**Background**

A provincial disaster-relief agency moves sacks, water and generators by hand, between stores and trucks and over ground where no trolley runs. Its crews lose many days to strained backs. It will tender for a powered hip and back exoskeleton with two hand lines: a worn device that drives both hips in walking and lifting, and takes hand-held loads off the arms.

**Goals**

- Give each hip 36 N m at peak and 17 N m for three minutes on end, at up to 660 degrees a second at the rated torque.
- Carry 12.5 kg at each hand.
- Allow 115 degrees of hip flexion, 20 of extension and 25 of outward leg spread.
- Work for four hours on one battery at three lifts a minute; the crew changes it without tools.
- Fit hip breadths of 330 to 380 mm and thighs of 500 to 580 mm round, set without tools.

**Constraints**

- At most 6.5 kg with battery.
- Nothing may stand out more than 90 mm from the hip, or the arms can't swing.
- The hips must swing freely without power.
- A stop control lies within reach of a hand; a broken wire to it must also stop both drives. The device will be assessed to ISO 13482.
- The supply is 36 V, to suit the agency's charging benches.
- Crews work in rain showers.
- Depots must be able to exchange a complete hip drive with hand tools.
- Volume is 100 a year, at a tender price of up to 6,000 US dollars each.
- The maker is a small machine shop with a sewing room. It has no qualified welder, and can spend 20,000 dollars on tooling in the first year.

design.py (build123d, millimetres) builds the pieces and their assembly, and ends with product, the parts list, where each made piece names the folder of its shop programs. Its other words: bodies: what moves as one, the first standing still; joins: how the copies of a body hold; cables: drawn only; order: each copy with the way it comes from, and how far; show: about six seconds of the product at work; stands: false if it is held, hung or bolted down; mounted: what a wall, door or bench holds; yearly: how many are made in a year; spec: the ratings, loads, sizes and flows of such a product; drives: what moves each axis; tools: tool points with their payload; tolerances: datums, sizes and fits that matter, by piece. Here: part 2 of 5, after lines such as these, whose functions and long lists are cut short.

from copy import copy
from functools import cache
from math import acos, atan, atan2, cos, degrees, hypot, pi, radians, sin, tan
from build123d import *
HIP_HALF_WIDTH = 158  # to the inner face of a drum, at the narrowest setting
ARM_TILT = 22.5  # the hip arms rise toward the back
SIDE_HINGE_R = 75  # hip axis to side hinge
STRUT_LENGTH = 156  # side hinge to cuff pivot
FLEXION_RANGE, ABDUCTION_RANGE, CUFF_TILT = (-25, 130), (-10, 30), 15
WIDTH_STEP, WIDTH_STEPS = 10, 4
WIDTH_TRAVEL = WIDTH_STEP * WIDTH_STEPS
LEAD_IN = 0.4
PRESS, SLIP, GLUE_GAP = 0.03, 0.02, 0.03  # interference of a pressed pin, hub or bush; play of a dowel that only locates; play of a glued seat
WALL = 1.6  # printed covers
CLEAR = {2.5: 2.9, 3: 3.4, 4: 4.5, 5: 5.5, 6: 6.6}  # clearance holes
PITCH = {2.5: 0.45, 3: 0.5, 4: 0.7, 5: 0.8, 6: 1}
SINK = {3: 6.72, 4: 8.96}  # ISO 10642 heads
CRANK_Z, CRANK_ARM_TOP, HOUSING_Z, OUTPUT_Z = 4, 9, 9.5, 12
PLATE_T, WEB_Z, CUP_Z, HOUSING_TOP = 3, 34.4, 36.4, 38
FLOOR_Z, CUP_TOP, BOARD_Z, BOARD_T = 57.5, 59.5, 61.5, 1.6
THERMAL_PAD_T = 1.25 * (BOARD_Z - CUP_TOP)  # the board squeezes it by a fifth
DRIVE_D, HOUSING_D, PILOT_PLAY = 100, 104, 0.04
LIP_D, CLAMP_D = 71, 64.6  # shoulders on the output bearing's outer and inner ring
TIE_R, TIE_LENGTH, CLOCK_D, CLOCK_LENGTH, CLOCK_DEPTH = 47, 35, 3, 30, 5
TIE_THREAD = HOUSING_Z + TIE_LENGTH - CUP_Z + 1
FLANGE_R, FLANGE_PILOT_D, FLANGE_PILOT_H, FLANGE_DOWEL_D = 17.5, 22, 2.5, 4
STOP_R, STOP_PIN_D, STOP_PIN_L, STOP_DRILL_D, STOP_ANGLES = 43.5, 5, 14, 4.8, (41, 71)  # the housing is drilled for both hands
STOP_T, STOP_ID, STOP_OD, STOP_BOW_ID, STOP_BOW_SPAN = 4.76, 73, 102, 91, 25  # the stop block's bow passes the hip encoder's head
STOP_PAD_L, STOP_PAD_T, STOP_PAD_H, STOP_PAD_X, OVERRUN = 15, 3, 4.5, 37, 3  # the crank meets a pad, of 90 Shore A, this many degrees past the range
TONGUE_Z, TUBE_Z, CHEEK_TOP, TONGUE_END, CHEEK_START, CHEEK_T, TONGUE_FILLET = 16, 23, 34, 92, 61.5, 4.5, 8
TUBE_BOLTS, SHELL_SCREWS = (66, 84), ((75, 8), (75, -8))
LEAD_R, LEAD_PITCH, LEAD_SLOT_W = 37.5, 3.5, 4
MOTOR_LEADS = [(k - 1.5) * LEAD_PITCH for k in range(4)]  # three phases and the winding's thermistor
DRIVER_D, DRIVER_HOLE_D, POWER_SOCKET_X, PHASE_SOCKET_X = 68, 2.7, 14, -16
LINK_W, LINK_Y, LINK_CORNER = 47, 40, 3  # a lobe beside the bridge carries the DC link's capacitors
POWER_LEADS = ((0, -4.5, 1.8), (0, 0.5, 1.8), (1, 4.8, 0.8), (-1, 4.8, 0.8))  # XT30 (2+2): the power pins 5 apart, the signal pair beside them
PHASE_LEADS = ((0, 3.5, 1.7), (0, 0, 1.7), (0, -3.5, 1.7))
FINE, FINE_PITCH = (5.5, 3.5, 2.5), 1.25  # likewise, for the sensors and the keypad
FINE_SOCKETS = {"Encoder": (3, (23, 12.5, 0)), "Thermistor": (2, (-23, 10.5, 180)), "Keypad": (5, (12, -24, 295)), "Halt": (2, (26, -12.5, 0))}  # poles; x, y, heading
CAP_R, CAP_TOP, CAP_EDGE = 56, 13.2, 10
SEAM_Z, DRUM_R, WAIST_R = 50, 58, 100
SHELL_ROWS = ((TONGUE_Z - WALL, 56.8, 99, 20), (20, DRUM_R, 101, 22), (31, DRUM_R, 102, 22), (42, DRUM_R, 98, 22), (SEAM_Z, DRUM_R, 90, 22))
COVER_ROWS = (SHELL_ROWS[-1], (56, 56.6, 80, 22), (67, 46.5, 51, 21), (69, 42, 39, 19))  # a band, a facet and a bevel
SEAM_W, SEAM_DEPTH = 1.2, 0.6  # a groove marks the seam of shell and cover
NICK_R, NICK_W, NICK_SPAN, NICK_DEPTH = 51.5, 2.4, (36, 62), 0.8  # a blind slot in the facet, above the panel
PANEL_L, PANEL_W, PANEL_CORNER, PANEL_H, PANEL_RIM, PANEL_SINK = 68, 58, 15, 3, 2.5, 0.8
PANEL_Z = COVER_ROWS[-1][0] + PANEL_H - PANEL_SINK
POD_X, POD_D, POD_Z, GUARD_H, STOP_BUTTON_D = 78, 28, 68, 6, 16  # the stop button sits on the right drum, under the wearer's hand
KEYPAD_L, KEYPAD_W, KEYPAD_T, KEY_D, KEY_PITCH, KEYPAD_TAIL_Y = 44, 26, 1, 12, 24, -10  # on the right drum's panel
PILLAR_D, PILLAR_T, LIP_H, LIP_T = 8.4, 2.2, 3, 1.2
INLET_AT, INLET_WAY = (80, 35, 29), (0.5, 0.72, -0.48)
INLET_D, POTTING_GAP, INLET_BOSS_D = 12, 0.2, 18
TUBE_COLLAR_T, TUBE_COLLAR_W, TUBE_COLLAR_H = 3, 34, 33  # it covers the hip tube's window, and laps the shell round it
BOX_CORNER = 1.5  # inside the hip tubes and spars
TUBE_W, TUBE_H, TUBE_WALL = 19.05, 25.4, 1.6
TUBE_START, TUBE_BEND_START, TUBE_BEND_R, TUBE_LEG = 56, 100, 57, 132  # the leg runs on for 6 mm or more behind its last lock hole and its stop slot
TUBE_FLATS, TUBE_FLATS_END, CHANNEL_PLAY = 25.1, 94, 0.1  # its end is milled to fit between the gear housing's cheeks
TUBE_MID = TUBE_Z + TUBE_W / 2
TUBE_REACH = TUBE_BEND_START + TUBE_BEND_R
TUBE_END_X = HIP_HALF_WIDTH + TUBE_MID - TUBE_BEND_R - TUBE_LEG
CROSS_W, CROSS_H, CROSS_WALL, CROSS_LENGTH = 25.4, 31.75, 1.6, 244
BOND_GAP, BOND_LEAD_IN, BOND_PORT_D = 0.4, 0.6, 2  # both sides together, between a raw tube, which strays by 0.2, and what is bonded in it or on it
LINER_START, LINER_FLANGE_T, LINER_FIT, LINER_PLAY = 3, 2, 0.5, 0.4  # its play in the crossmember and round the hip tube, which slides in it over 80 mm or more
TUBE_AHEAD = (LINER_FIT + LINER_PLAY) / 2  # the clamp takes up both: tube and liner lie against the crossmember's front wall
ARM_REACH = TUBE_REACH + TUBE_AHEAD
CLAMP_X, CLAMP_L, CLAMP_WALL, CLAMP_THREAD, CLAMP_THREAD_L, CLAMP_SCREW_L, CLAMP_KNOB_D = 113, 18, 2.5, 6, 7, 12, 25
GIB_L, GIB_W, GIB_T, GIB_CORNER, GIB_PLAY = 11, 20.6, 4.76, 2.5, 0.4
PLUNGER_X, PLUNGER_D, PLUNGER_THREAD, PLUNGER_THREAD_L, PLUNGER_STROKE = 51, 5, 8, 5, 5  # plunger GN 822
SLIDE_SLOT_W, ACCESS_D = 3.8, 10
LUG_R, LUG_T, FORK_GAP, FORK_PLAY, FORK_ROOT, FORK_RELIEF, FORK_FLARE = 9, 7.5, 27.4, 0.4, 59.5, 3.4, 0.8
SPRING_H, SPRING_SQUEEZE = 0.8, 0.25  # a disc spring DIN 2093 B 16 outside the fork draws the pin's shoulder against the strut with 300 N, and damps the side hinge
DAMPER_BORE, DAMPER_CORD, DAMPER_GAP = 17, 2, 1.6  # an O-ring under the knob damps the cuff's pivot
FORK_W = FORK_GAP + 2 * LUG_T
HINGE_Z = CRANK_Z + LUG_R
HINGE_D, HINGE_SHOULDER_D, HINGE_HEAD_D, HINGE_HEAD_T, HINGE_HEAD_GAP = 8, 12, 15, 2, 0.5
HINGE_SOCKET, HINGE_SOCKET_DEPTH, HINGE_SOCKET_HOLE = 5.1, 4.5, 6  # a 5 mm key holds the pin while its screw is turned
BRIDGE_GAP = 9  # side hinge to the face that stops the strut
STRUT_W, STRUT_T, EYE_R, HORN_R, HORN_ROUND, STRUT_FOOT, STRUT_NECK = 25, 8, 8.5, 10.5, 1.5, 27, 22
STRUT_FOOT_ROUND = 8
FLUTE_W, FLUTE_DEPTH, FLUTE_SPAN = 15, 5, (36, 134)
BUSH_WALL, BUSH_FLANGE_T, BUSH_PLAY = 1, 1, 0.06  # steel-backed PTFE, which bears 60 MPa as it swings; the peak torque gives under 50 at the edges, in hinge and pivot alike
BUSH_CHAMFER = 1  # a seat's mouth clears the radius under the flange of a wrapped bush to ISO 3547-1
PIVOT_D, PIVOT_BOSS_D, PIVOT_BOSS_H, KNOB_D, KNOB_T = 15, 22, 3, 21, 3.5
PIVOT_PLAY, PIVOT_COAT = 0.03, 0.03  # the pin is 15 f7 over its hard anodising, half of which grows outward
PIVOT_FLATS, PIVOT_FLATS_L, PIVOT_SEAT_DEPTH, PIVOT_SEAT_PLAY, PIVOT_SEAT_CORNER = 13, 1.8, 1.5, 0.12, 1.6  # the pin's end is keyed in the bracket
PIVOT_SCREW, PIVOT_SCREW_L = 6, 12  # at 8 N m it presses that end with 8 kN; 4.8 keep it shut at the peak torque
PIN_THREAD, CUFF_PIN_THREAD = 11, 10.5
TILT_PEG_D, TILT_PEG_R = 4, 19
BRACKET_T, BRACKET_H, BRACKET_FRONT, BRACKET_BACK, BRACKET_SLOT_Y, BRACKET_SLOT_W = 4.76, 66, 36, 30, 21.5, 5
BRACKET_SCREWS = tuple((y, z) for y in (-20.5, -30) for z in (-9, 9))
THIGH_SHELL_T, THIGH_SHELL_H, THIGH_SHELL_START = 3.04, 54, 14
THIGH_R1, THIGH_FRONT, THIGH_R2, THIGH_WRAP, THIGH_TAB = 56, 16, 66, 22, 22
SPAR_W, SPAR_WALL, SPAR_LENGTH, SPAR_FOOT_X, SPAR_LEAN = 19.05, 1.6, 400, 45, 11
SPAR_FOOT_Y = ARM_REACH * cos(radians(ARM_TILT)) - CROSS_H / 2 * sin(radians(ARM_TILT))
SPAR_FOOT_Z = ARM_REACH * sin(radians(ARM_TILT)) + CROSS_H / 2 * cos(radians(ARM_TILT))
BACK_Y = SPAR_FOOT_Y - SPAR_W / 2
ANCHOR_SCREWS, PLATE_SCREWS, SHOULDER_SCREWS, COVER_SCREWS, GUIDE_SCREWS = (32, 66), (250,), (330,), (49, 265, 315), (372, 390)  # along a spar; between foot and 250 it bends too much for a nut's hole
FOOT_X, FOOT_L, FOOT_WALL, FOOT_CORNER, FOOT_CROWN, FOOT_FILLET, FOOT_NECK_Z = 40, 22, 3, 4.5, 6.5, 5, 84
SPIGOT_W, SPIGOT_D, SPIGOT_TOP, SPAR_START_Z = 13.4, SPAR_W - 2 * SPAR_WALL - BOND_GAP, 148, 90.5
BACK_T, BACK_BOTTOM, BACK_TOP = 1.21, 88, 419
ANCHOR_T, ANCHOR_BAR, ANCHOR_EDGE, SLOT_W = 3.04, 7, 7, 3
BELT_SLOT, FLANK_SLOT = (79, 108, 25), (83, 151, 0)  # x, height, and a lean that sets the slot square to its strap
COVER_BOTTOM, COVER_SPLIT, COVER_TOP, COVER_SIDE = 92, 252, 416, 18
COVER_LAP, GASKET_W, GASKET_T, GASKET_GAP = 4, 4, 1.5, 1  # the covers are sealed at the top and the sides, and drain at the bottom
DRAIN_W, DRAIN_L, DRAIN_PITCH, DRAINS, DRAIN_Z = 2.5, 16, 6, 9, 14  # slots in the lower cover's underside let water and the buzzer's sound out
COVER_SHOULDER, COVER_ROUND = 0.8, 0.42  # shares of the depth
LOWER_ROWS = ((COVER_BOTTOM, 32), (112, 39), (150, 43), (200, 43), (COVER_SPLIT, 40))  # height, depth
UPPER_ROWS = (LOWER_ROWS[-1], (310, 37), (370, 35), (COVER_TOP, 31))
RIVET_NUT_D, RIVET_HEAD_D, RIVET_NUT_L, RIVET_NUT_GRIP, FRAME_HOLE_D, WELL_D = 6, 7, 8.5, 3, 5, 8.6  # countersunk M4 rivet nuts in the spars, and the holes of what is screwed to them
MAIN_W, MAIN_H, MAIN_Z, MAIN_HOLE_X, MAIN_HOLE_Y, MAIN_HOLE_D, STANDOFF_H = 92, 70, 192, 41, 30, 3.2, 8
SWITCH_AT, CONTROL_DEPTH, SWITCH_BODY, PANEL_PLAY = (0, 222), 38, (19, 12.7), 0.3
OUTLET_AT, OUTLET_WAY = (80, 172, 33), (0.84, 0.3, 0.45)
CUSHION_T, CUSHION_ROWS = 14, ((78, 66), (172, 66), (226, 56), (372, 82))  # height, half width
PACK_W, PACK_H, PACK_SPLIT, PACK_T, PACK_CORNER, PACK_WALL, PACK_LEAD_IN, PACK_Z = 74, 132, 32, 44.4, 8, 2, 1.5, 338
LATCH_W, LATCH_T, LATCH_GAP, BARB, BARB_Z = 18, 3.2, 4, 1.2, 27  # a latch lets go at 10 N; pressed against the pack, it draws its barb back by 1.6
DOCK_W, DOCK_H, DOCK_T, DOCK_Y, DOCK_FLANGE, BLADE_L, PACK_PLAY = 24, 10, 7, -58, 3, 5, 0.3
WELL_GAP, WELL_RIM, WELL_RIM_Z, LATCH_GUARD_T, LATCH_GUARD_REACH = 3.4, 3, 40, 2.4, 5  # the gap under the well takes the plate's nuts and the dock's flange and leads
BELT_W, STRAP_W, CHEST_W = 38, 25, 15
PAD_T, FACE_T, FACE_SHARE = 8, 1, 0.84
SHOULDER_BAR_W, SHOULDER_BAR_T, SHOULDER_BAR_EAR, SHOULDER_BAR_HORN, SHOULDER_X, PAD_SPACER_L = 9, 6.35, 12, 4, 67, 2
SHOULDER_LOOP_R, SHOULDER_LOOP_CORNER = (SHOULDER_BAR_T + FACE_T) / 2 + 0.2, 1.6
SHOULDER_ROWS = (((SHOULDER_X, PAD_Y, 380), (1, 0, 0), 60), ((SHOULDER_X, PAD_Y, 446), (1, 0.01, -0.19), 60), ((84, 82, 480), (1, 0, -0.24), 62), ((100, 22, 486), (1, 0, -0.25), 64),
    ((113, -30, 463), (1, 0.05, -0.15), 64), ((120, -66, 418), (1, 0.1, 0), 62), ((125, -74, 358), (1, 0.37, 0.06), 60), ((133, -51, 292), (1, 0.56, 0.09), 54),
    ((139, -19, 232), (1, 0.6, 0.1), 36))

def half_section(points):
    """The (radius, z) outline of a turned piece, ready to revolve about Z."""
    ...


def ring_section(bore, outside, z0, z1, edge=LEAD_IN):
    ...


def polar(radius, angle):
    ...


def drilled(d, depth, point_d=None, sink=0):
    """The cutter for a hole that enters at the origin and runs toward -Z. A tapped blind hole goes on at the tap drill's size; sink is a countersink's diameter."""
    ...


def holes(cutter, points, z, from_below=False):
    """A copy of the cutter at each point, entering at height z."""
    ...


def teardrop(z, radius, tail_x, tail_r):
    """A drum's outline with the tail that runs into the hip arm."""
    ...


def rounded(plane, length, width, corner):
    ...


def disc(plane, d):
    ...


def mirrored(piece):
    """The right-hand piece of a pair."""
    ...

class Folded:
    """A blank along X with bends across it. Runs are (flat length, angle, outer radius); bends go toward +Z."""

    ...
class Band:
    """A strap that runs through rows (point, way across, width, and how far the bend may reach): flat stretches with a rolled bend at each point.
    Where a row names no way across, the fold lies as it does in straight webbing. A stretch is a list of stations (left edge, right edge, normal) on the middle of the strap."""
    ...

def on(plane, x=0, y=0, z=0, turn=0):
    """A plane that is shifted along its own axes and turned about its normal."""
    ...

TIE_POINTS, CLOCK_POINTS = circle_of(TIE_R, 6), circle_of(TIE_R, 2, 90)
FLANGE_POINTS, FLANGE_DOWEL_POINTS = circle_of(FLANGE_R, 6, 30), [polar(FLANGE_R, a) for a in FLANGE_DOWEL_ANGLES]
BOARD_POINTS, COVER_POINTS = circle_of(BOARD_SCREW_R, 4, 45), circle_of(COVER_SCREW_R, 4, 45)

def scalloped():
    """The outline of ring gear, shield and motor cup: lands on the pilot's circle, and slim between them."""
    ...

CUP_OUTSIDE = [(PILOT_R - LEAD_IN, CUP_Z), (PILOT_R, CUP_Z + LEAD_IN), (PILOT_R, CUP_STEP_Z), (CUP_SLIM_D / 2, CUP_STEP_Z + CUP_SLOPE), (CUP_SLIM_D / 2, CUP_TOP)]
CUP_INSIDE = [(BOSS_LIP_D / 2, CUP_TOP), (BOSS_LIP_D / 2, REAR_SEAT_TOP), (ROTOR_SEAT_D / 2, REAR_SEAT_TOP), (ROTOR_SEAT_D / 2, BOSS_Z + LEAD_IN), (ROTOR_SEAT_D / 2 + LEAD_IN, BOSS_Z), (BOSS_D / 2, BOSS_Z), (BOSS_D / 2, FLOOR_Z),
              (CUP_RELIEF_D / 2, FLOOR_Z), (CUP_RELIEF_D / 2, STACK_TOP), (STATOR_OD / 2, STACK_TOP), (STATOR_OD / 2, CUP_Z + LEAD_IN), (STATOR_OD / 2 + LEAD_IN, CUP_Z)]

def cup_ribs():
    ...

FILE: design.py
def lead_slot():
    with BuildSketch() as slot:
        with Locations((-LEAD_R, 0)):
            SlotCenterToCenter(MOTOR_LEADS[-1] - MOTOR_LEADS[0], LEAD_SLOT_W, rotation=90)
    return slot.sketch


def make_motor_cup():
    with BuildPart() as cup:
        revolve(half_section(CUP_OUTSIDE + CUP_INSIDE), Axis.Z)
        extrude(scalloped(), CUP_TOP, mode=Mode.INTERSECT)
        extrude(Pos(0, 0, CUP_TOP) * cup_ribs(), BOARD_Z - CUP_TOP)  # board and cover stand on them
        extrude(Pos(0, 0, FLOOR_Z) * lead_slot(), CUP_TOP - FLOOR_Z, mode=Mode.SUBTRACT)
        add(holes(drilled(2.5, BOARD_Z - FLOOR_Z), BOARD_POINTS + COVER_POINTS, BOARD_Z), mode=Mode.SUBTRACT)
        add(holes(drilled(3, TIE_THREAD, 2.5), TIE_POINTS, CUP_Z, True), mode=Mode.SUBTRACT)
        add(holes(drilled(CLOCK_D + SLIP, CLOCK_DEPTH + 1, CLOCK_D + SLIP), CLOCK_POINTS, CUP_Z, True), mode=Mode.SUBTRACT)
    return cup.part


def lead_holes(leads, x, y, heading):
    return [Pos(x, y, BOARD_T) * Rot(0, 0, heading) * Pos(along, across, 0) * drilled(d, BOARD_T) for along, across, d in leads]


def fine_leads(poles):
    return [(-1.5, (k - (poles - 1) / 2) * FINE_PITCH, 0.5) for k in range(poles)]


def driver_outline():
    with BuildSketch() as outline:
        Circle(DRIVER_D / 2)
        Rectangle(LINK_W, LINK_Y, align=(Align.CENTER, Align.MIN))
        fillet(outline.vertices().filter_by(lambda v: v.Y > 1), LINK_CORNER)
    return outline.sketch


def make_driver_board():
    with BuildPart() as board:
        extrude(driver_outline(), BOARD_T)
        add(holes(drilled(DRIVER_HOLE_D, BOARD_T), BOARD_POINTS, BOARD_T), mode=Mode.SUBTRACT)
        add(lead_holes(POWER_LEADS, POWER_SOCKET_X, 0, 0) + lead_holes(PHASE_LEADS, PHASE_SOCKET_X, 0, 0), mode=Mode.SUBTRACT)
        add([hole for poles, at in FINE_SOCKETS.values() for hole in lead_holes(fine_leads(poles), *at)], mode=Mode.SUBTRACT)
    return board.part


def thermal_pad_blank():
    with BuildSketch() as pad:
        with Locations((0, 19)):
            RectangleRounded(28, 18, 2)
    return pad.sketch


def make_thermal_pad():
    with BuildPart() as pad:
        extrude(thermal_pad_blank(), THERMAL_PAD_T)
    return pad.part


# Where the left crank's edge lies at each stop: x runs down the thigh, y away from the crank
STOP_FACES = [Rot(0, 0, -(90 + ARM_TILT + limit - way * OVERRUN)) * Rot(90 - 90 * way, 0, 0) * Pos(0, FORK_W / 2) for limit, way in zip(FLEXION_RANGE, (1, -1))]
STOP_PIN_POINTS = [polar(STOP_R, -STOP_ANGLES[0]), polar(STOP_R, STOP_ANGLES[1])]


def stop_block_blank():
    """It backs both pads over their whole length. The right drive takes it turned over."""
    with BuildSketch() as blank:
        Circle(STOP_OD / 2)
        Circle(STOP_ID / 2, mode=Mode.SUBTRACT)
        Polygon((0, 0), polar(STOP_OD, -STOP_BOW_SPAN), polar(STOP_OD, STOP_BOW_SPAN), align=None, mode=Mode.SUBTRACT)
        with BuildSketch():
            Circle(STOP_OD / 2)
            Circle(STOP_BOW_ID / 2, mode=Mode.SUBTRACT)
        for face in STOP_FACES:
            Polygon(*[(face * Pos(x, y)).position for x, y in ((0, STOP_PAD_T), (0, -STOP_OD), (STOP_OD, -STOP_OD), (STOP_OD, STOP_PAD_T))][::1 if face is STOP_FACES[0] else -1], align=None, mode=Mode.SUBTRACT)
        add(max(blank.faces(), key=lambda face: face.center().X), mode=Mode.REPLACE)
    return blank.sketch


def make_stop_block():
    with BuildPart() as block:
        extrude(stop_block_blank(), STOP_T, dir=(0, 0, 1))
        add(holes(drilled(STOP_PIN_D - PRESS, STOP_T), STOP_PIN_POINTS, STOP_T), mode=Mode.SUBTRACT)
    return block.part


def stop_pad_blank():
    return rounded(Plane.XY, STOP_PAD_L, STOP_PAD_H, 0.5)


def make_stop_pad():
    with BuildPart() as pad:
        extrude(stop_pad_blank(), STOP_PAD_T)
    return pad.part


# ======================================================================= Drum covers
def make_inner_cap():
    """It turns with the crank, and overlaps the gear housing as a labyrinth."""
    with BuildPart() as cap:
        Cylinder(CAP_R, CAP_TOP, align=(Align.CENTER, Align.CENTER, Align.MIN))
        fillet(cap.edges().sort_by(Axis.Z)[0], CAP_EDGE)
        offset(amount=-WALL, openings=cap.faces().sort_by(Axis.Z)[-1])
        extrude(disc(Plane.XY, 14), CRANK_Z)
        with BuildSketch(Plane.XY.offset(WALL)):
            Circle(CLAMP_D / 2 - 2)
            Circle(CLAMP_D / 2 - 4, mode=Mode.SUBTRACT)
        extrude(amount=CRANK_Z - WALL)
        with Locations((CLAMP_D / 2, 0, CRANK_Z)):
            Box(CAP_R, FORK_W + 0.4, CAP_TOP, align=(Align.MIN, Align.CENTER, Align.MIN), mode=Mode.SUBTRACT)
        add(holes(drilled(8, WALL), [(0, 0)], 0, True) + holes(drilled(CLEAR[3], CRANK_Z), [(0, 0)], CRANK_Z), mode=Mode.SUBTRACT)
    return cap.part


INLET = Plane(INLET_AT, z_dir=INLET_WAY)


def grown_row(row, by):
    z, radius, tail_x, tail_r = row
    return teardrop(z, radius + by, tail_x, tail_r + by)


@cache
def make_left_drum_shell():
    room = [(max(z, TONGUE_Z), r - WALL, x - 0.5, t - WALL) for z, r, x, t in SHELL_ROWS]
    with BuildPart() as shell:
        loft([teardrop(*row) for row in SHELL_ROWS])
        extrude(disc(INLET, INLET_BOSS_D), -16)
        loft([teardrop(*row) for row in room], mode=Mode.SUBTRACT)
        extrude(grown_row(SHELL_ROWS[-1], 3) - grown_row(SHELL_ROWS[-1], -SEAM_DEPTH), SEAM_W, dir=(0, 0, -1), mode=Mode.SUBTRACT)
        extrude(disc(Plane.XY, HOUSING_D + 0.5), TONGUE_Z + 1, mode=Mode.SUBTRACT)
        extrude(disc(INLET, INLET_D + POTTING_GAP), -20, mode=Mode.SUBTRACT)
        with Locations((TUBE_BEND_START, 0, TONGUE_Z + 0.5)):  # the hip tube's way out
            Box(40, TUBE_H + 0.8, TUBE_Z + TUBE_W - TONGUE_Z, align=(Align.MIN, Align.CENTER, Align.MIN), mode=Mode.SUBTRACT)
        add(holes(drilled(CLEAR[3], WALL + 1), SHELL_SCREWS, TONGUE_Z + 0.5), mode=Mode.SUBTRACT)
    return shell.part


def make_right_drum_shell():
    return mirrored(make_left_drum_shell())


def make_tube_collar():
    """Closed-cell rubber sheet, glued to the shell's outside. It lies tight round the hip tube and closes its window."""
    tube_outside = rounded(Plane((TUBE_BEND_START, 0, TUBE_MID), (0, 0, 1), (1, 0, 0)), TUBE_W, TUBE_H, TUBE_WALL + BOX_CORNER)
    with BuildPart() as collar:
        loft([grown_row(row, TUBE_COLLAR_T) for row in SHELL_ROWS])
        with Locations((TUBE_BEND_START, 0, SHELL_ROWS[0][0])):
            Box(40, TUBE_COLLAR_W, TUBE_COLLAR_H, align=(Align.MIN, Align.CENTER, Align.MIN), mode=Mode.INTERSECT)
        loft([teardrop(*row) for row in SHELL_ROWS], mode=Mode.SUBTRACT)
        revolve(tube_outside, Axis((TUBE_BEND_START, 0, TUBE_MID - TUBE_BEND_R), (0, 1, 0)), 60, mode=Mode.SUBTRACT)
    return collar.part


def level(z):
    """On the left drum's face, with x level."""
    return Plane.XY.offset(z).rotated((0, 0, -ARM_TILT))


def cover_room():
    rows = [(z - WALL * share, r - WALL * (1 - share * share) ** 0.5 - 0.2, x - 0.5, t - WALL) for (z, r, x, t), share in zip(COVER_ROWS, (0, 0.5, 0.85, 1))]
    with BuildPart(mode=Mode.PRIVATE) as room:
        loft([teardrop(*row) for row in rows], ruled=True)
    return room.part


@cache
def make_left_drum_cover():
    top, sunk = COVER_ROWS[-1][0], 2 + 2 * PANEL_RIM
    with BuildPart() as nick:
        with BuildSketch(Plane.XY.offset(COVER_ROWS[1][0])):
            SlotArc(Edge.make_circle(NICK_R, start_angle=NICK_SPAN[0], end_angle=NICK_SPAN[1]), NICK_W)
        extrude(amount=top - COVER_ROWS[1][0])
        loft([grown_row(row, -NICK_DEPTH) for row in COVER_ROWS[1:]], ruled=True, mode=Mode.SUBTRACT)
    with BuildPart() as cover:
        loft([teardrop(*row) for row in COVER_ROWS], ruled=True)
        add(nick.part, mode=Mode.SUBTRACT)
        loft([rounded(level(top), PANEL_L + 2, PANEL_W + 2, PANEL_CORNER + 1), rounded(level(top + PANEL_H), PANEL_L - 2, PANEL_W - 2, PANEL_CORNER - 1)])
        extrude(rounded(level(PANEL_Z), PANEL_L - sunk, PANEL_W - sunk, PANEL_CORNER - sunk / 2), PANEL_SINK, mode=Mode.SUBTRACT)
        add(cover_room(), mode=Mode.SUBTRACT)
        extrude(rounded(level(PANEL_Z - WALL), PANEL_L - 4, PANEL_W - 4, PANEL_CORNER - 2), -PANEL_H - 1, mode=Mode.SUBTRACT)
        with BuildSketch(Plane.XY.offset(SEAM_Z - LIP_H)):  # a lip that pilots it in the shell
            Circle(DRUM_R - WALL - 0.25)
            Circle(DRUM_R - WALL - 0.25 - LIP_T, mode=Mode.SUBTRACT)
            with Locations((DRUM_R / 2, 0)):
                Rectangle(DRUM_R, 2 * DRUM_R, align=(Align.MIN, Align.CENTER), mode=Mode.SUBTRACT)
        extrude(amount=LIP_H + 5)
        with BuildSketch(Plane.XY.offset(BOARD_Z)):
            with Locations(*COVER_POINTS):
                Circle(PILLAR_D / 2)
        extrude(amount=top - WALL - BOARD_Z + 0.1)
        add(holes(drilled(5.4, 10), COVER_POINTS, BOARD_Z + PILLAR_T, True) + holes(drilled(CLEAR[2.5], 5), COVER_POINTS, BOARD_Z, True), mode=Mode.SUBTRACT)
    return cover.part


KEYPAD = Plane.XY.offset(PANEL_Z).rotated((0, 0, ARM_TILT))


def make_right_drum_cover():
    """It carries the wearer's controls: the stop button in a guard, and the keypad."""
    with BuildPart() as cover:
        add(mirrored(make_left_drum_cover()))
        with BuildPart() as pod:
            extrude(disc(on(Plane.XY, POD_X, z=POD_Z + GUARD_H), POD_D), COVER_ROWS[1][0] - POD_Z - GUARD_H)
            add(cover_room(), mode=Mode.SUBTRACT)
        seat = on(Plane.XY, POD_X, z=POD_Z)
        extrude(disc(seat, POD_D - 2 * WALL), GUARD_H, mode=Mode.SUBTRACT)
        extrude(disc(on(seat, z=-WALL), POD_D - 2 * WALL), COVER_ROWS[1][0] - POD_Z, mode=Mode.SUBTRACT)
        extrude(disc(seat, STOP_BUTTON_D + PANEL_PLAY), -WALL, mode=Mode.SUBTRACT)
        extrude(rounded(on(KEYPAD, y=KEYPAD_TAIL_Y), 10, 3.6, 1), -WALL, mode=Mode.SUBTRACT)  # for the keypad's tail; the keypad seals it
    return cover.part


# ======================================================================= Hip tube
def tube_z(x):
    """The place along the drive's axis that lies at this x of the left arm."""
    return x - HIP_HALF_WIDTH


LOCK_HOLES = [tube_z(PLUNGER_X - k * WIDTH_STEP) for k in range(WIDTH_STEPS + 1)]
SLIDE_SLOT_Z = tube_z(PLUNGER_X - WIDTH_TRAVEL / 2)
SLIDE_SLOT_L, LOCK_HOLE_D = WIDTH_TRAVEL + CLEAR[3], PLUNGER_D + 0.5


def box_section(plane, w, h, wall):
    with BuildSketch(plane) as section:
        RectangleRounded(w, h, wall + BOX_CORNER)
        RectangleRounded(w - 2 * wall, h - 2 * wall, BOX_CORNER, mode=Mode.SUBTRACT)
    return section.sketch


def slide_slot():
    """For the stop screw, in the tube's front wall."""
    with BuildSketch(Plane.YZ.offset(TUBE_REACH)) as slot:
        with Locations((0, SLIDE_SLOT_Z)):
            SlotOverall(SLIDE_SLOT_L, SLIDE_SLOT_W, rotation=90)
    return slot.sketch


def make_hip_tube():
    with BuildPart() as tube:
        with BuildLine(Plane.XZ) as path:
            FilletPolyline((TUBE_START, TUBE_MID), (TUBE_REACH, TUBE_MID), (TUBE_REACH, tube_z(TUBE_END_X)), radius=TUBE_BEND_R)
        sweep(box_section(Plane((TUBE_START, 0, TUBE_MID), (0, 0, 1), (1, 0, 0)), TUBE_W, TUBE_H, TUBE_WALL), path.line)
        bolts = [(x, 0) for x in TUBE_BOLTS]
        add(holes(drilled(ACCESS_D, 5), bolts, TUBE_Z + TUBE_W) + holes(drilled(CLEAR[5], 5), bolts, TUBE_Z, True), mode=Mode.SUBTRACT)
        with BuildSketch(Plane.YZ.offset(TUBE_REACH)):  # the plunger's five holes, in the rear wall
            with Locations(*[(0, z) for z in LOCK_HOLES]):
                Circle(LOCK_HOLE_D / 2)
        extrude(amount=TUBE_W, mode=Mode.SUBTRACT)
        extrude(slide_slot(), -TUBE_W, mode=Mode.SUBTRACT)
        with Locations(*[(TUBE_FLATS_END, way * (TUBE_FLATS + TUBE_WALL) / 2, TUBE_MID) for way in (1, -1)]):
            Box(TUBE_FLATS_END, TUBE_WALL, TUBE_W, align=(Align.MAX, Align.CENTER, Align.CENTER), mode=Mode.SUBTRACT)
    return tube.part


# ======================================================================= Thigh link
BRIDGE_X = SIDE_HINGE_R - BRIDGE_GAP


def crank_outline():
    with BuildSketch() as outline:
        Circle(CLAMP_D / 2)
        Rectangle(SIDE_HINGE_R + LUG_R, FORK_W, align=(Align.MIN, Align.CENTER))
        fillet(outline.vertices().filter_by_position(Axis.X, 1, CLAMP_D / 2), 10)
    return outline.sketch


def fork_slot():
    """Flared at its mouth, and relieved at both corners, so that the bridge between them is a flat stop."""
    with BuildSketch() as slot:
        with Locations((BRIDGE_X, 0)):
            Rectangle(30, FORK_GAP, align=(Align.MIN, Align.CENTER))
        mouth = SIDE_HINGE_R + LUG_R
        Polygon(*[(x, way * y) for way in (-1, 1) for x, y in ((mouth - 3, FORK_GAP / 2), (mouth + 3, FORK_GAP / 2 + 2 * FORK_FLARE), (BRIDGE_X + 30, FORK_GAP / 2 + 2 * FORK_FLARE))[::-way]], align=None)
        with Locations(*[(BRIDGE_X, way * (FORK_GAP / 2 - FORK_RELIEF)) for way in (1, -1)]):
            Circle(FORK_RELIEF)
    return slot.sketch


def make_crank():
    """x runs down the thigh."""
    with BuildPart() as crank:
        extrude(Pos(0, 0, CRANK_Z) * crank_outline(), CRANK_ARM_TOP - CRANK_Z)
        with Locations((FORK_ROOT, 0, 0)):
            Box(30, FORK_W + 1, 20, align=(Align.MIN, Align.CENTER, Align.MIN), mode=Mode.SUBTRACT)
        with BuildSketch(Plane.XZ):
            with Locations((SIDE_HINGE_R, HINGE_Z)):
                Circle(LUG_R)
                Rectangle(SIDE_HINGE_R - FORK_ROOT, 2 * LUG_R, align=(Align.MAX, Align.CENTER))
                Circle(HINGE_D / 2, mode=Mode.SUBTRACT)
        extrude(amount=FORK_W / 2, both=True)
        extrude(fork_slot(), 30, mode=Mode.SUBTRACT)
        extrude(disc(Plane((SIDE_HINGE_R, 0, HINGE_Z), z_dir=(0, 1, 0)), HINGE_SHOULDER_D), FORK_W, mode=Mode.SUBTRACT)
        extrude(disc(Plane.XY.offset(CRANK_ARM_TOP), CLAMP_D), OUTPUT_Z - CRANK_ARM_TOP)
        revolve(half_section([(0, OUTPUT_Z), ((FLANGE_PILOT_D - PILOT_PLAY) / 2, OUTPUT_Z), *ring_section(0, FLANGE_PILOT_D - PILOT_PLAY, 0, OUTPUT_Z + FLANGE_PILOT_H)[2:5]]), Axis.Z)
        add(holes(drilled(CLEAR[4], 8, sink=SINK[4]), FLANGE_POINTS, CRANK_Z, True) + holes(drilled(FLANGE_DOWEL_D + SLIP, 8), FLANGE_DOWEL_POINTS, CRANK_Z, True), mode=Mode.SUBTRACT)
        add(holes(drilled(3, 11), [(0, 0)], CRANK_Z, True), mode=Mode.SUBTRACT)
    return crank.part

def strut_profile():
    """The strut from the front: x runs down the thigh and y outward. Each horn of the eye meets the crank's bridge at one end of the range."""
    reach = degrees(acos((BRIDGE_GAP - HORN_ROUND) / HORN_R))
    horns = [polar(HORN_R, 180 - ABDUCTION_RANGE[0] + reach), polar(HORN_R, 180 - ABDUCTION_RANGE[1] - reach)]
    with BuildSketch() as profile:
        Circle(EYE_R)
        for centre, radius in ((horns[0], HORN_ROUND), (horns[1], HORN_ROUND), ((STRUT_NECK, 0), STRUT_T / 2)):  # each blends into the eye by its tangents
            heading, spread = degrees(atan2(centre[1], centre[0])), degrees(acos((EYE_R - radius) / hypot(*centre)))
            Polygon(*[Vector(c) + Vector(polar(r, heading + way * spread)) for c, r, way in (((0, 0), EYE_R, -1), (centre, radius, -1), (centre, radius, 1), ((0, 0), EYE_R, 1))], align=None)
            with Locations(centre):
                Circle(radius)
        Rectangle(STRUT_LENGTH + STRUT_FOOT, STRUT_T, align=(Align.MIN, Align.CENTER))
    return profile.sketch


STRUT_FACE = Plane((0, STRUT_T / 2, 0), (1, 0, 0), (0, 1, 0))


def flute():
    """On the side of the thigh"""
    with BuildSketch(on(STRUT_FACE, sum(FLUTE_SPAN) / 2, z=-STRUT_T)) as outline:
        SlotOverall(FLUTE_SPAN[1] - FLUTE_SPAN[0], FLUTE_W)
    return outline.sketch


def pivot_boss():
    return disc(on(STRUT_FACE, STRUT_LENGTH), PIVOT_BOSS_D)


def make_strut():
    """z is the side hinge's axis."""
    with BuildPart() as strut:
        extrude(strut_profile(), STRUT_W / 2, both=True)
        fillet(strut.edges().filter_by(Axis.Y).group_by(Axis.X)[-1], STRUT_FOOT_ROUND)
        add(holes(drilled(HINGE_D + 2 * BUSH_WALL, STRUT_W), [(0, 0)], STRUT_W / 2), mode=Mode.SUBTRACT)
        chamfer(strut.edges(Select.LAST).filter_by(GeomType.CIRCLE), BUSH_CHAMFER)
        extrude(pivot_boss(), PIVOT_BOSS_H)
        extrude(disc(on(STRUT_FACE, STRUT_LENGTH, z=PIVOT_BOSS_H), PIVOT_D + 2 * BUSH_WALL), -STRUT_T - PIVOT_BOSS_H, mode=Mode.SUBTRACT)
        chamfer(strut.edges(Select.LAST).filter_by(GeomType.CIRCLE).sort_by(Axis.Y)[0], BUSH_CHAMFER)
        extrude(disc(on(STRUT_FACE, STRUT_LENGTH + TILT_PEG_R), TILT_PEG_D - PRESS), -STRUT_T, mode=Mode.SUBTRACT)
        extrude(flute(), FLUTE_DEPTH, mode=Mode.SUBTRACT)
    return strut.part


def pin_section(d, length, head_d, head_t, edge):
    r, head = d / 2, head_d / 2
    return [(0, -head_t), (head - edge, -head_t), (head, edge - head_t), (head, 0), (r, 0), (r, length - LEAD_IN), (r - LEAD_IN, length), (0, length)]


PIVOT_BUSH_L = PIVOT_BOSS_H + STRUT_T + BUSH_FLANGE_T
PIVOT_LENGTH = DAMPER_GAP + PIVOT_BUSH_L + PIVOT_SEAT_DEPTH
HINGE_END = FORK_W / 2 + SPRING_H  # from the fork's middle
HINGE_LENGTH, HINGE_SHOULDER_L = HINGE_HEAD_GAP + FORK_W / 2 + HINGE_END, HINGE_HEAD_GAP + LUG_T + FORK_PLAY
HINGE_PIN_SECTION = pin_section(HINGE_D - 0.02, HINGE_LENGTH, HINGE_HEAD_D, HINGE_HEAD_T, 0.6)
HINGE_PIN_SECTION[4:5] = [((HINGE_SHOULDER_D - 0.02) / 2, 0), ((HINGE_SHOULDER_D - 0.02) / 2, HINGE_SHOULDER_L), (HINGE_PIN_SECTION[4][0], HINGE_SHOULDER_L)]
CUFF_PIN_SECTION = pin_section(PIVOT_D - PIVOT_PLAY - PIVOT_COAT, PIVOT_LENGTH, KNOB_D, KNOB_T, 1.5)
CUFF_PIN_SECTION[4:5] = [(DAMPER_BORE / 2, 0), (DAMPER_BORE / 2, DAMPER_GAP / 2), (CUFF_PIN_SECTION[4][0], DAMPER_GAP / 2)]  # a collar centres the O-ring


def make_hinge_pin():
    with BuildPart() as pin:
        revolve(half_section(HINGE_PIN_SECTION), Axis.Z)
        add(holes(drilled(5, PIN_THREAD, 4.2), [(0, 0)], HINGE_LENGTH), mode=Mode.SUBTRACT)
        add(holes(drilled(HINGE_SOCKET, HINGE_SOCKET_HOLE, HINGE_SOCKET), [(0, 0)], -HINGE_HEAD_T, True), mode=Mode.SUBTRACT)
        with BuildSketch(Plane.XY.offset(-HINGE_HEAD_T)):
            RegularPolygon(HINGE_SOCKET / 2, 6, major_radius=False)
        extrude(amount=HINGE_SOCKET_DEPTH, mode=Mode.SUBTRACT)
    return pin.part


def make_cuff_pin():
    """The peak torque bends it with 36 MPa. It runs hard anodised in its bush."""
    with BuildPart() as pin:
        revolve(half_section(CUFF_PIN_SECTION), Axis.Z)
        add(holes(drilled(PIVOT_SCREW, CUFF_PIN_THREAD, PIVOT_SCREW - PITCH[PIVOT_SCREW]), [(0, 0)], PIVOT_LENGTH), mode=Mode.SUBTRACT)
        with Locations(*[(way * (PIVOT_FLATS + PIVOT_D) / 2, 0, PIVOT_LENGTH) for way in (1, -1)]):
            Box(PIVOT_D, PIVOT_D, 2 * PIVOT_FLATS_L, mode=Mode.SUBTRACT)
    return pin.part


def bracket_blank():
    """x runs backward. It has a tilt slot above and below, so that it serves both legs."""
    with BuildSketch() as blank:
        with BuildLine():
            Polyline((-BRACKET_FRONT, -22), (-8, -BRACKET_H / 2), (8, -BRACKET_H / 2), (BRACKET_BACK, -26), (BRACKET_BACK, 26), (8, BRACKET_H / 2), (-8, BRACKET_H / 2), (-BRACKET_FRONT, 22), close=True)
        make_face()
        fillet(blank.vertices(), 6)
        for middle in (90, 270):
            SlotArc(Edge.make_circle(TILT_PEG_R, start_angle=middle - CUFF_TILT + 0.9, end_angle=middle + CUFF_TILT - 0.9), TILT_PEG_D + 0.8, mode=Mode.SUBTRACT)
        with Locations((BRACKET_SLOT_Y, 0)):
            SlotOverall(BELT_W + 5, BRACKET_SLOT_W, rotation=90, mode=Mode.SUBTRACT)
    return blank.sketch


def pivot_seat():
    """Its flats lie above and below, where the thigh's push doesn't bend the pin."""
    with BuildSketch(Plane.XY.offset(BRACKET_T)) as seat:
        Circle((PIVOT_D + PIVOT_SEAT_PLAY) / 2)
        Rectangle(2 * PIVOT_D, PIVOT_FLATS + PIVOT_SEAT_PLAY, mode=Mode.INTERSECT)
        fillet(seat.vertices().filter_by(lambda v: abs(v.Y) > 1), PIVOT_SEAT_CORNER)
    return seat.sketch


def make_cuff_bracket():
    with BuildPart() as bracket:
        extrude(bracket_blank(), BRACKET_T)
        extrude(pivot_seat(), -PIVOT_SEAT_DEPTH, mode=Mode.SUBTRACT)
        add(holes(drilled(CLEAR[PIVOT_SCREW], BRACKET_T), [(0, 0)], BRACKET_T) + holes(drilled(CLEAR[3], BRACKET_T), BRACKET_SCREWS, BRACKET_T), mode=Mode.SUBTRACT)
    return bracket.part


THIGH_SHELL = Folded(THIGH_SHELL_T, THIGH_SHELL_H, [(BRACKET_FRONT - THIGH_SHELL_START, 90, THIGH_R1), (THIGH_FRONT, THIGH_WRAP, THIGH_R2)], THIGH_TAB)
THIGH_SHELL_HOLES = [(-y - THIGH_SHELL_START, z) for y, z in BRACKET_SCREWS]
THIGH_SLOT = 7  # from the shell's end


def thigh_shell_blank():
    return THIGH_SHELL.blank(4, [(-THIGH_SLOT, BELT_W + 4)])


def make_thigh_shell():
    with BuildPart() as shell:
        add(THIGH_SHELL.formed(thigh_shell_blank()))
        add(holes(drilled(3, THIGH_SHELL_T), THIGH_SHELL_HOLES, THIGH_SHELL_T), mode=Mode.SUBTRACT)
    return shell.part


# ======================================================================= Back frame
BACK = Plane((0, BACK_Y, 0), (-1, 0, 0), (0, 1, 0))  # the back plate's rear face: y is up, z is backward
ARM_WAY = Vector(0, *polar(1, ARM_TILT))
CROSS = Plane(ARM_WAY * ARM_REACH, (1, 0, 0), ARM_WAY)
SPAR_WAY = Vector(sin(radians(SPAR_LEAN)), 0, cos(radians(SPAR_LEAN)))
SPAR = Plane((SPAR_FOOT_X, SPAR_FOOT_Y, SPAR_FOOT_Z), Vector(0, 1, 0).cross(SPAR_WAY), SPAR_WAY)  # the left one


def spar_x(height):
    return SPAR_FOOT_X + (height - SPAR_FOOT_Z) * tan(radians(SPAR_LEAN))


def on_spars(distances):
    """Points of the back plate that lie over both spars."""
    return [(way * (SPAR_FOOT_X + s * SPAR_WAY.X), SPAR_FOOT_Z + s * SPAR_WAY.Z) for s in distances for way in (-1, 1)]


def gib_outline(plane, play=0):
    return rounded(plane, GIB_L + play, GIB_W + play, GIB_CORNER + play / 2)


def make_crossmember():
    """z points backward along the arms."""
    points = [(PLUNGER_X, 0), (-PLUNGER_X, 0)]
    with BuildPart() as cross:
        extrude(box_section(Plane.YZ, CROSS_H, CROSS_W, CROSS_WALL), CROSS_LENGTH / 2, both=True)
        add(holes(drilled(PLUNGER_THREAD + 0.5, 4), points, CROSS_W / 2) + holes(drilled(CLEAR[3], 4), points, -CROSS_W / 2, True), mode=Mode.SUBTRACT)
        for x in (CLAMP_X, -CLAMP_X):
            extrude(gib_outline(on(Plane.XY, x), GIB_PLAY), CROSS_W, mode=Mode.SUBTRACT)
    return cross.part


def make_slide_liner():
    """A wear part that slips in dry; the gib and the stop screw pass through it and keep it there. Its powder is a nylon with solid lubricant"""
    mouth, ahead = CROSS_LENGTH / 2 + LINER_FLANGE_T, on(Plane.YZ, y=-LINER_FIT / 2)
    bore = lambda x, more=0: rounded(ahead.offset(x), TUBE_H + LINER_PLAY + 2 * more, TUBE_W + LINER_PLAY + 2 * more, TUBE_WALL + BOX_CORNER + more)
    with BuildPart() as liner:
        extrude(rounded(ahead.offset(LINER_START), CROSS_H - 2 * CROSS_WALL - LINER_FIT, CROSS_W - 2 * CROSS_WALL - LINER_FIT, BOX_CORNER), mouth - LINER_START)
        chamfer(liner.faces().sort_by(Axis.X)[0].edges(), LEAD_IN)
        extrude(rounded(Plane.YZ.offset(mouth), CROSS_H, CROSS_W, CROSS_WALL + BOX_CORNER), -LINER_FLANGE_T)
        extrude(bore(0), mouth, mode=Mode.SUBTRACT)
        loft([bore(mouth - LINER_FLANGE_T / 2), bore(mouth, LINER_FLANGE_T / 2)], mode=Mode.SUBTRACT)
        add(holes(drilled(PLUNGER_THREAD + 0.5, 4), [(PLUNGER_X, 0)], CROSS_W / 2) + holes(drilled(CLEAR[3] + 0.4, 4), [(PLUNGER_X, 0)], -CROSS_W / 2, True), mode=Mode.SUBTRACT)
        extrude(gib_outline(on(Plane.XY, CLAMP_X), 2 * GIB_PLAY), CROSS_W, mode=Mode.SUBTRACT)
    return liner.part


GIB_Z = TUBE_W / 2 - TUBE_AHEAD
GIB_TOP = GIB_Z + GIB_T
CLAMP_TOP = GIB_TOP + 1 + CLAMP_THREAD_L
SEAT_CORNER = 3  # in what is bonded on the crossmember


def make_gib():
    with BuildPart() as gib:
        extrude(gib_outline(Plane.XY), GIB_T)
    return gib.part


def clamp_outline():
    """x runs up the crossmember's face and y backward."""
    half, front = CROSS_H / 2 + CLAMP_WALL, -CROSS_W / 2 - CLAMP_WALL
    with BuildSketch() as outline:
        Polygon((half, front), (half, GIB_TOP + 3), (CLAMP_THREAD + 1, CLAMP_TOP), (-CLAMP_THREAD - 1, CLAMP_TOP), (-half, GIB_TOP + 3), (-half, front), align=None)
        fillet(outline.vertices(), 5)
    return outline.sketch


def clamp_bore():
    with BuildSketch() as bore:
        RectangleRounded(CROSS_H + BOND_GAP, CROSS_W + BOND_GAP, SEAT_CORNER)
        RectangleRounded(GIB_W + 3, GIB_TOP + 1, SEAT_CORNER, align=(Align.CENTER, Align.MIN))
    return bore.sketch


def make_width_clamp():
    """A hoop on the crossmember's mouth; its screw takes up all the slide's play."""
    with BuildPart() as clamp:
        extrude(clamp_outline(), CLAMP_L / 2, both=True)
        extrude(clamp_bore(), CLAMP_L / 2, both=True, mode=Mode.SUBTRACT)
        chamfer([edge for face in clamp.faces().filter_by(Plane.XY) for edge in face.inner_wires()[0].edges()], BOND_LEAD_IN)
        extrude(disc(Plane.XZ, CLAMP_THREAD), -CLAMP_TOP, mode=Mode.SUBTRACT)
    return clamp.part


FOOT_FACE = (CROSS_W + BOND_GAP) / 2 + FOOT_WALL
BOND_PORT = Plane(CROSS.from_local_coords((FOOT_X + FOOT_L / 2, (CROSS_H + BOND_GAP) / 2 + FOOT_WALL, 0)), z_dir=CROSS.y_dir)  # on a foot's underside
FOOT_SCREWS = sorted((*ANCHOR_SCREWS, COVER_SCREWS[0]))
NUT_ROWS = ((PLATE_SCREWS + SHOULDER_SCREWS, -1), (COVER_SCREWS[1:] + GUIDE_SCREWS, 1))  # and the spar's face that has them


def foot_profile():
    """From the side: a ring round the crossmember, and the spigot."""
    with BuildSketch(Plane.YZ) as profile:
        with Locations((CROSS.origin.Y, CROSS.origin.Z)):
            Rectangle(2 * FOOT_FACE, CROSS_H + BOND_GAP + 2 * FOOT_WALL, rotation=ARM_TILT)
        *corners, crown = profile.vertices().sort_by(Axis.Y)
        fillet(corners, FOOT_CORNER)
        fillet(profile.vertices().sort_by_distance(crown)[0], FOOT_CROWN)
        with Locations((SPAR_FOOT_Y, SPIGOT_TOP)):
            Rectangle(SPIGOT_D, SPIGOT_TOP - CROSS.origin.Z, align=(Align.CENTER, Align.MAX))
        fillet(profile.vertices().filter_by(lambda v: abs(abs(v.X - SPAR_FOOT_Y) - SPIGOT_D / 2) < 1e-3 and CROSS.origin.Z < v.Y < SPAR_START_Z), FOOT_FILLET)
        chamfer(profile.vertices().group_by(Axis.Y)[-1], 1)
    return profile.sketch


def foot_bore():
    return rounded(on(Plane.YZ, CROSS.origin.Y, CROSS.origin.Z, turn=ARM_TILT), CROSS_W + BOND_GAP, CROSS_H + BOND_GAP, SEAT_CORNER)


def foot_front():
    """From the front: the spigot leans with the spar."""
    half, top = SPIGOT_W / 2 / SPAR_WAY.Z, SPIGOT_TOP + 1
    inner_start = SPAR_FOOT_Z + (FOOT_X + half - SPAR_FOOT_X) / tan(radians(SPAR_LEAN))
    with BuildSketch(Plane.XZ) as front:
        Polygon((FOOT_X, 0), (FOOT_X + FOOT_L, 0), (FOOT_X + FOOT_L, FOOT_NECK_Z), (spar_x(FOOT_NECK_Z) + half, FOOT_NECK_Z), (spar_x(top) + half, top), (spar_x(top) - half, top), (FOOT_X, inner_start), align=None)
        fillet(front.vertices().sort_by_distance((spar_x(FOOT_NECK_Z) + half, FOOT_NECK_Z, 0))[0], FOOT_FILLET)
    return front.sketch


@cache
def make_left_spar_foot():
    """It slides to its place on the crossmember dry, and epoxy is pressed in through a port. It is bonded in the spar too, and three screws pass through the spar's walls into it."""
    with BuildPart() as foot:
        extrude(foot_profile(), 2 * SPAR_FOOT_X)
        extrude(foot_front(), -2 * SPAR_FOOT_Y, mode=Mode.INTERSECT)
        extrude(foot_bore(), 2 * SPAR_FOOT_X, mode=Mode.SUBTRACT)
        chamfer(foot.faces().sort_by(Axis.X)[0].inner_wires()[0].edges(), BOND_LEAD_IN)
        extrude(disc(BOND_PORT, BOND_PORT_D), -2 * FOOT_WALL, mode=Mode.SUBTRACT)
        extrude(disc(on(CROSS, PLUNGER_X), PLUNGER_THREAD), FOOT_FACE, mode=Mode.SUBTRACT)
        extrude(disc(on(CROSS, PLUNGER_X), 3), -FOOT_FACE, mode=Mode.SUBTRACT)
        for s in FOOT_SCREWS:
            extrude(disc(Plane(SPAR.from_local_coords((0, 0, s)), z_dir=(0, 1, 0)), 4), SPAR_W, both=True, mode=Mode.SUBTRACT)
    return foot.part


def make_right_spar_foot():
    return across_mirrored(make_left_spar_foot())


SPAR_START = (SPAR_START_Z - SPAR_FOOT_Z) / SPAR_WAY.Z
SPAR_HOLES = [*[(s, face, RIVET_NUT_D, RIVET_HEAD_D) for distances, face in NUT_ROWS for s in distances], *[(s, -1, CLEAR[4], 0) for s in ANCHOR_SCREWS], (COVER_SCREWS[0], 1, CLEAR[4], 0)]


@cache
def make_left_spar():
    with BuildPart() as spar:
        extrude(box_section(Plane.XY, SPAR_W, SPAR_W, SPAR_WALL), SPAR_LENGTH)
        split(bisect_by=Plane((0, 0, SPAR_START), z_dir=(-SPAR_WAY.X, 0, SPAR_WAY.Z)), keep=Keep.TOP)
        add([Plane((0, face * SPAR_W / 2, s), z_dir=(0, face, 0)) * drilled(d, 4, sink=sink) for s, face, d, sink in SPAR_HOLES], mode=Mode.SUBTRACT)
    return spar.part


def across_mirrored(piece):
    with BuildPart() as right:
        add(piece)
        mirror(about=Plane.YZ, mode=Mode.REPLACE)
    return right.part


def make_right_spar():
    return across_mirrored(make_left_spar())


SHOULDER = Band(SHOULDER_ROWS, PAD_T)
FACING_W = FACE_SHARE * SHOULDER_ROWS[0][2]
SHOULDER_BAR_X, SHOULDER_BAR_Z = on_spars(SHOULDER_SCREWS)[1]
SHOULDER_BAR_HOLES = ((-SHOULDER_BAR_X, 0), (SHOULDER_BAR_X, 0))
SHOULDER_LOOP = on(SHOULDER.plane(0, 0), SHOULDER_BAR_Z - SHOULDER_ROWS[0][0][2] - (SHOULDER_BAR_W + FACE_T) / 2 + SHOULDER_LOOP_R, z=(PAD_T + FACE_T) / 2 + SHOULDER_LOOP_R)
MAIN_HOLES = [(x, y) for x in (-MAIN_HOLE_X, MAIN_HOLE_X) for y in (-MAIN_HOLE_Y, MAIN_HOLE_Y)]
STANDOFF_D = 4.2


def back_plate_blank():
    """It closes the covers' room toward the wearer. No strap pulls on it."""
    side = [(spar_x(z) + COVER_SIDE + 1, z) for z in (BACK_BOTTOM, BACK_TOP)]
    with BuildSketch() as blank:
        with BuildLine():
            Polyline(*side, *[(-x, z) for x, z in side[::-1]], close=True)
        make_face()
        fillet(blank.vertices(), 3)
        for d, points in ((FRAME_HOLE_D, on_spars(ANCHOR_SCREWS + PLATE_SCREWS + SHOULDER_SCREWS)), (STANDOFF_D, [(x, y + MAIN_Z) for x, y in MAIN_HOLES])):
            with Locations(*points):
                Circle(d / 2, mode=Mode.SUBTRACT)
    return blank.sketch


def make_back_plate():
    with BuildPart() as plate:
        extrude(back_plate_blank(), BACK_T)
    return plate.part


def anchor_slot(slot):
    return Pos(*slot[:2]) * Rot(0, 0, -slot[2])


def strap_anchor_blank():
    """It takes belt and flank strap to the spar: 300 N bend a slot's bar with 100 MPa. The right one is the left one turned over."""
    slots, outer = ((BELT_SLOT, BELT_W + 4), (FLANK_SLOT, STRAP_W + 4)), SLOT_W / 2 + ANCHOR_BAR
    belt, flank = [lambda x, end, slot=slot, length=length: tuple((anchor_slot(slot) * Pos(x, end * (length / 2 + 5))).position)[:2] for slot, length in slots]
    first, last = on_spars(ANCHOR_SCREWS)[1::2]
    with BuildSketch() as blank:
        Polygon(belt(-ANCHOR_BAR, -1), belt(outer, -1), belt(outer, 1), flank(outer, -0.8), flank(outer, 1), flank(-9, 1), (last[0] - ANCHOR_EDGE, last[1] + 6), (first[0] - ANCHOR_EDGE - 1, first[1] - 6), align=None)
        fillet(blank.vertices(), 4)
        for slot, length in slots:
            with Locations(anchor_slot(slot)):
                SlotOverall(length, SLOT_W, rotation=90, mode=Mode.SUBTRACT)
        with Locations(first, last):
            Circle(CLEAR[4] / 2, mode=Mode.SUBTRACT)
    return blank.sketch


def make_strap_anchor():
    with BuildPart() as anchor:
        extrude(strap_anchor_blank(), ANCHOR_T)
    return anchor.part


def shoulder_bar_blank():
    """It takes both shoulder straps to the spars, clear of the back plate: 200 N on each, at the peak torque, bend it with 136 MPa. Horns keep each strap in its place."""
    seat = (FACING_W + SHOULDER_BAR_HORN) / 2 + 1
    with BuildSketch() as blank:
        Rectangle(2 * SHOULDER_BAR_X, SHOULDER_BAR_W)
        with Locations(*SHOULDER_BAR_HOLES):
            Circle(SHOULDER_BAR_EAR / 2)
        with Locations(*[(side * SHOULDER_X + way * seat, -SHOULDER_BAR_W / 2) for side in (1, -1) for way in (1, -1)]):
            SlotCenterToCenter(SHOULDER_BAR_HORN / 2, SHOULDER_BAR_HORN, rotation=90)
        fillet(blank.vertices().filter_by(lambda v: abs(abs(v.Y) - SHOULDER_BAR_W / 2) < 1e-3), 0.8)
    return blank.sketch


def make_shoulder_bar():
    with BuildPart() as bar:
        extrude(shoulder_bar_blank(), SHOULDER_BAR_T)
        add(holes(drilled(CLEAR[4], SHOULDER_BAR_T), SHOULDER_BAR_HOLES, SHOULDER_BAR_T), mode=Mode.SUBTRACT)
    return bar.part


def cushion_blank():
    """The foam gives where it lies over the strap anchors."""
    side = [(half, z) for z, half in CUSHION_ROWS]
    with BuildSketch() as blank:
        with BuildLine():
            Polyline(*side, *[(-x, z) for x, z in side[::-1]], close=True)
        make_face()
        fillet(blank.vertices(), 22)
        with Locations(*on_spars(ANCHOR_SCREWS)):
            Circle(5, mode=Mode.SUBTRACT)
    return blank.sketch


def make_back_cushion():
    with BuildPart() as cushion:
        extrude(cushion_blank(), CUSHION_T)
    return cushion.part


def cover_section(z, depth, wall=0):
    """Across a rear cover at height z: round shoulders over both spars and a crown between them."""
    half, shoulder = spar_x(z) + COVER_SIDE - wall, COVER_SHOULDER * depth - wall
    with BuildSketch(Plane.XZ.offset(-z)) as section:
        with BuildLine():
            Polyline((-half, shoulder), (-half, GASKET_GAP), (half, GASKET_GAP), (half, shoulder))
            ThreePointArc((half, shoulder), (0, depth - wall), (-half, shoulder))
        make_face()
        fillet(section.vertices().group_by(Axis.Y)[-1], COVER_ROUND * depth - wall)
    return section.sketch


def cover_body(rows, wall=0):
    """A rear cover's outside; with a wall, its room, which is open toward the other cover."""
    ends = {COVER_BOTTOM: COVER_BOTTOM + wall, COVER_TOP: COVER_TOP - wall}
    with BuildPart(mode=Mode.PRIVATE) as body:
        loft([cover_section(ends.get(z, z), depth, wall) for z, depth in rows])
    return body.part


def spar_ways():
    """Room for the spars, open toward the plate."""
    with BuildPart(mode=Mode.PRIVATE) as ways:
        for way in (1, -1):
            with Locations(Pos(way * SPAR_FOOT_X, SPAR_FOOT_Z) * Rot(0, 0, -way * SPAR_LEAN)):
                Box(SPAR_W + 0.8, SPAR_LENGTH, SPAR_W, align=(Align.CENTER, Align.MIN, Align.MIN))
    return ways.part


def screw_wells(points, outside):
    """Pillars that reach down from a cover to the spars, and the holes in them."""
    with BuildPart(mode=Mode.PRIVATE) as pillars:
        with BuildSketch(Plane.XY.offset(SPAR_W)):
            with Locations(*points):
                Circle(WELL_D / 2 + 1.5)
        extrude(amount=40)
        add(outside, mode=Mode.INTERSECT)
    return pillars.part, holes(drilled(WELL_D, 40), points, SPAR_W + WALL, True) + holes(drilled(FRAME_HOLE_D, 4), points, SPAR_W, True)


OUTLETS = [Plane((way * OUTLET_AT[0], *OUTLET_AT[1:]), z_dir=(way * OUTLET_WAY[0], *OUTLET_WAY[1:])) for way in (-1, 1)]


def make_lower_cover():
    pillars, wells = screw_wells(on_spars(COVER_SCREWS[:1]), cover_body(LOWER_ROWS, WALL / 2))
    panel, depth = Plane.XY.offset(CONTROL_DEPTH), LOWER_ROWS[-1][1]
    with BuildPart() as lip:  # it reaches up under the upper cover
        loft([cover_section(COVER_SPLIT + z, depth, WALL / 2) for z in (-COVER_LAP, -0.3)])
        loft([cover_section(COVER_SPLIT + z, depth, WALL + 0.5) for z in (-1, COVER_LAP)])
        loft([cover_section(COVER_SPLIT + z, depth, WALL + 0.5 + LIP_T) for z in (-COVER_LAP, COVER_LAP)], mode=Mode.SUBTRACT)
    with BuildPart() as cover:
        add(cover_body(LOWER_ROWS))
        add(cover_body(LOWER_ROWS, WALL), mode=Mode.SUBTRACT)
        for outlet in OUTLETS:
            extrude(disc(outlet, INLET_BOSS_D), -9)
        add([pillars, lip.part])
        extrude(rounded(on(panel, *SWITCH_AT, -WALL), 34, 28, 8), WALL + 6)  # a flat seat and a collar for the switch
        extrude(rounded(on(panel, *SWITCH_AT), 30, 24, 6), 10, mode=Mode.SUBTRACT)
        with BuildSketch(panel):
            with Locations(SWITCH_AT):
                Rectangle(*[size + PANEL_PLAY for size in SWITCH_BODY])
        extrude(amount=-WALL, mode=Mode.SUBTRACT)
        with BuildSketch(on(Plane.XZ, y=DRAIN_Z, z=-COVER_BOTTOM)):
            with GridLocations(DRAIN_PITCH, 0, DRAINS, 1):
                SlotOverall(DRAIN_L, DRAIN_W, rotation=90)
        extrude(amount=-WALL, mode=Mode.SUBTRACT)
        for outlet in OUTLETS:
            extrude(disc(outlet, INLET_D + POTTING_GAP), -12, mode=Mode.SUBTRACT)
            extrude(disc(outlet, INLET_BOSS_D - 1), 5, mode=Mode.SUBTRACT)
        add(wells + [spar_ways()], mode=Mode.SUBTRACT)
    return cover.part


LATCH_X = PACK_W / 2 + LATCH_GAP + LATCH_T
WELL_FLOOR = WELL_GAP + WALL


def well_outline(z, more):
    with BuildSketch(Plane.XY.offset(z)) as outline:
        with Locations((0, PACK_Z)):
            RectangleRounded(PACK_W + 2 * more, PACK_H + 2 * more, PACK_CORNER + more)
            RectangleRounded(2 * LATCH_X + 2 * more, LATCH_W + 2 + 2 * more, 1 + more)
    return outline.sketch


def make_upper_cover():
    """It holds the battery's well, which is closed toward the boards: the dock is potted in its floor."""
    pillars, wells = screw_wells(on_spars(COVER_SCREWS[1:]), cover_body(UPPER_ROWS, WALL / 2))
    around = lambda z, more: rounded(on(Plane.XY, y=PACK_Z, z=z), PACK_W + 2 * more, PACK_H + 2 * more, PACK_CORNER + more)
    pockets, pocket_h, pack_top = (2 * (LATCH_X + BARB + 1), LATCH_W + 1), 7.4, WELL_FLOOR + PACK_T
    pocket_middle = Pos(0, PACK_Z, WELL_FLOOR + BARB_Z + PACK_PLAY - pocket_h / 2)
    with BuildPart() as well:
        extrude(well_outline(WELL_GAP, PACK_PLAY + WALL), 50)
        with Locations(pocket_middle):
            Box(*[size + 2 * WALL for size in (*pockets, pocket_h)])
        add(cover_body(UPPER_ROWS, WALL / 2), mode=Mode.INTERSECT)
        extrude(around(WELL_RIM_Z, PACK_PLAY + WELL_RIM), -10)
        for y in (-1, 1):  # ribs that guard the latches
            with BuildSketch(Plane.XZ.offset(-PACK_Z - y * (LATCH_W / 2 + 1 + PACK_PLAY + LATCH_GUARD_T / 2))):
                Polygon((PACK_W / 2 + 2, WELL_RIM_Z - 7), (LATCH_X + 2 * LATCH_GUARD_REACH, WELL_RIM_Z - 7), (LATCH_X + LATCH_GUARD_REACH, pack_top), (PACK_W / 2 + 4, pack_top), (PACK_W / 2 + 2, WELL_RIM_Z), align=None)
                mirror(about=Plane.YZ)
            extrude(amount=LATCH_GUARD_T / 2, both=True)
    with BuildPart() as cover:
        add(cover_body(UPPER_ROWS))
        add(cover_body(UPPER_ROWS, WALL), mode=Mode.SUBTRACT)
        add([pillars, well.part])
        extrude(well_outline(WELL_FLOOR, PACK_PLAY), 50, mode=Mode.SUBTRACT)
        loft([around(WELL_RIM_Z - PACK_LEAD_IN, PACK_PLAY), around(WELL_RIM_Z, PACK_PLAY + PACK_LEAD_IN)], mode=Mode.SUBTRACT)
        with Locations(pocket_middle):  # blind pockets for the barbs
            Box(*pockets, pocket_h, mode=Mode.SUBTRACT)
        with Locations((0, PACK_Z + DOCK_Y, WELL_GAP)):
            Box(DOCK_W + POTTING_GAP, DOCK_H + POTTING_GAP, WALL, align=(Align.CENTER, Align.CENTER, Align.MIN), mode=Mode.SUBTRACT)
        add(wells + [spar_ways()], mode=Mode.SUBTRACT)
    return cover.part


GUIDE_SEAT = 11.5  # the screws' seats, behind the spar's middle
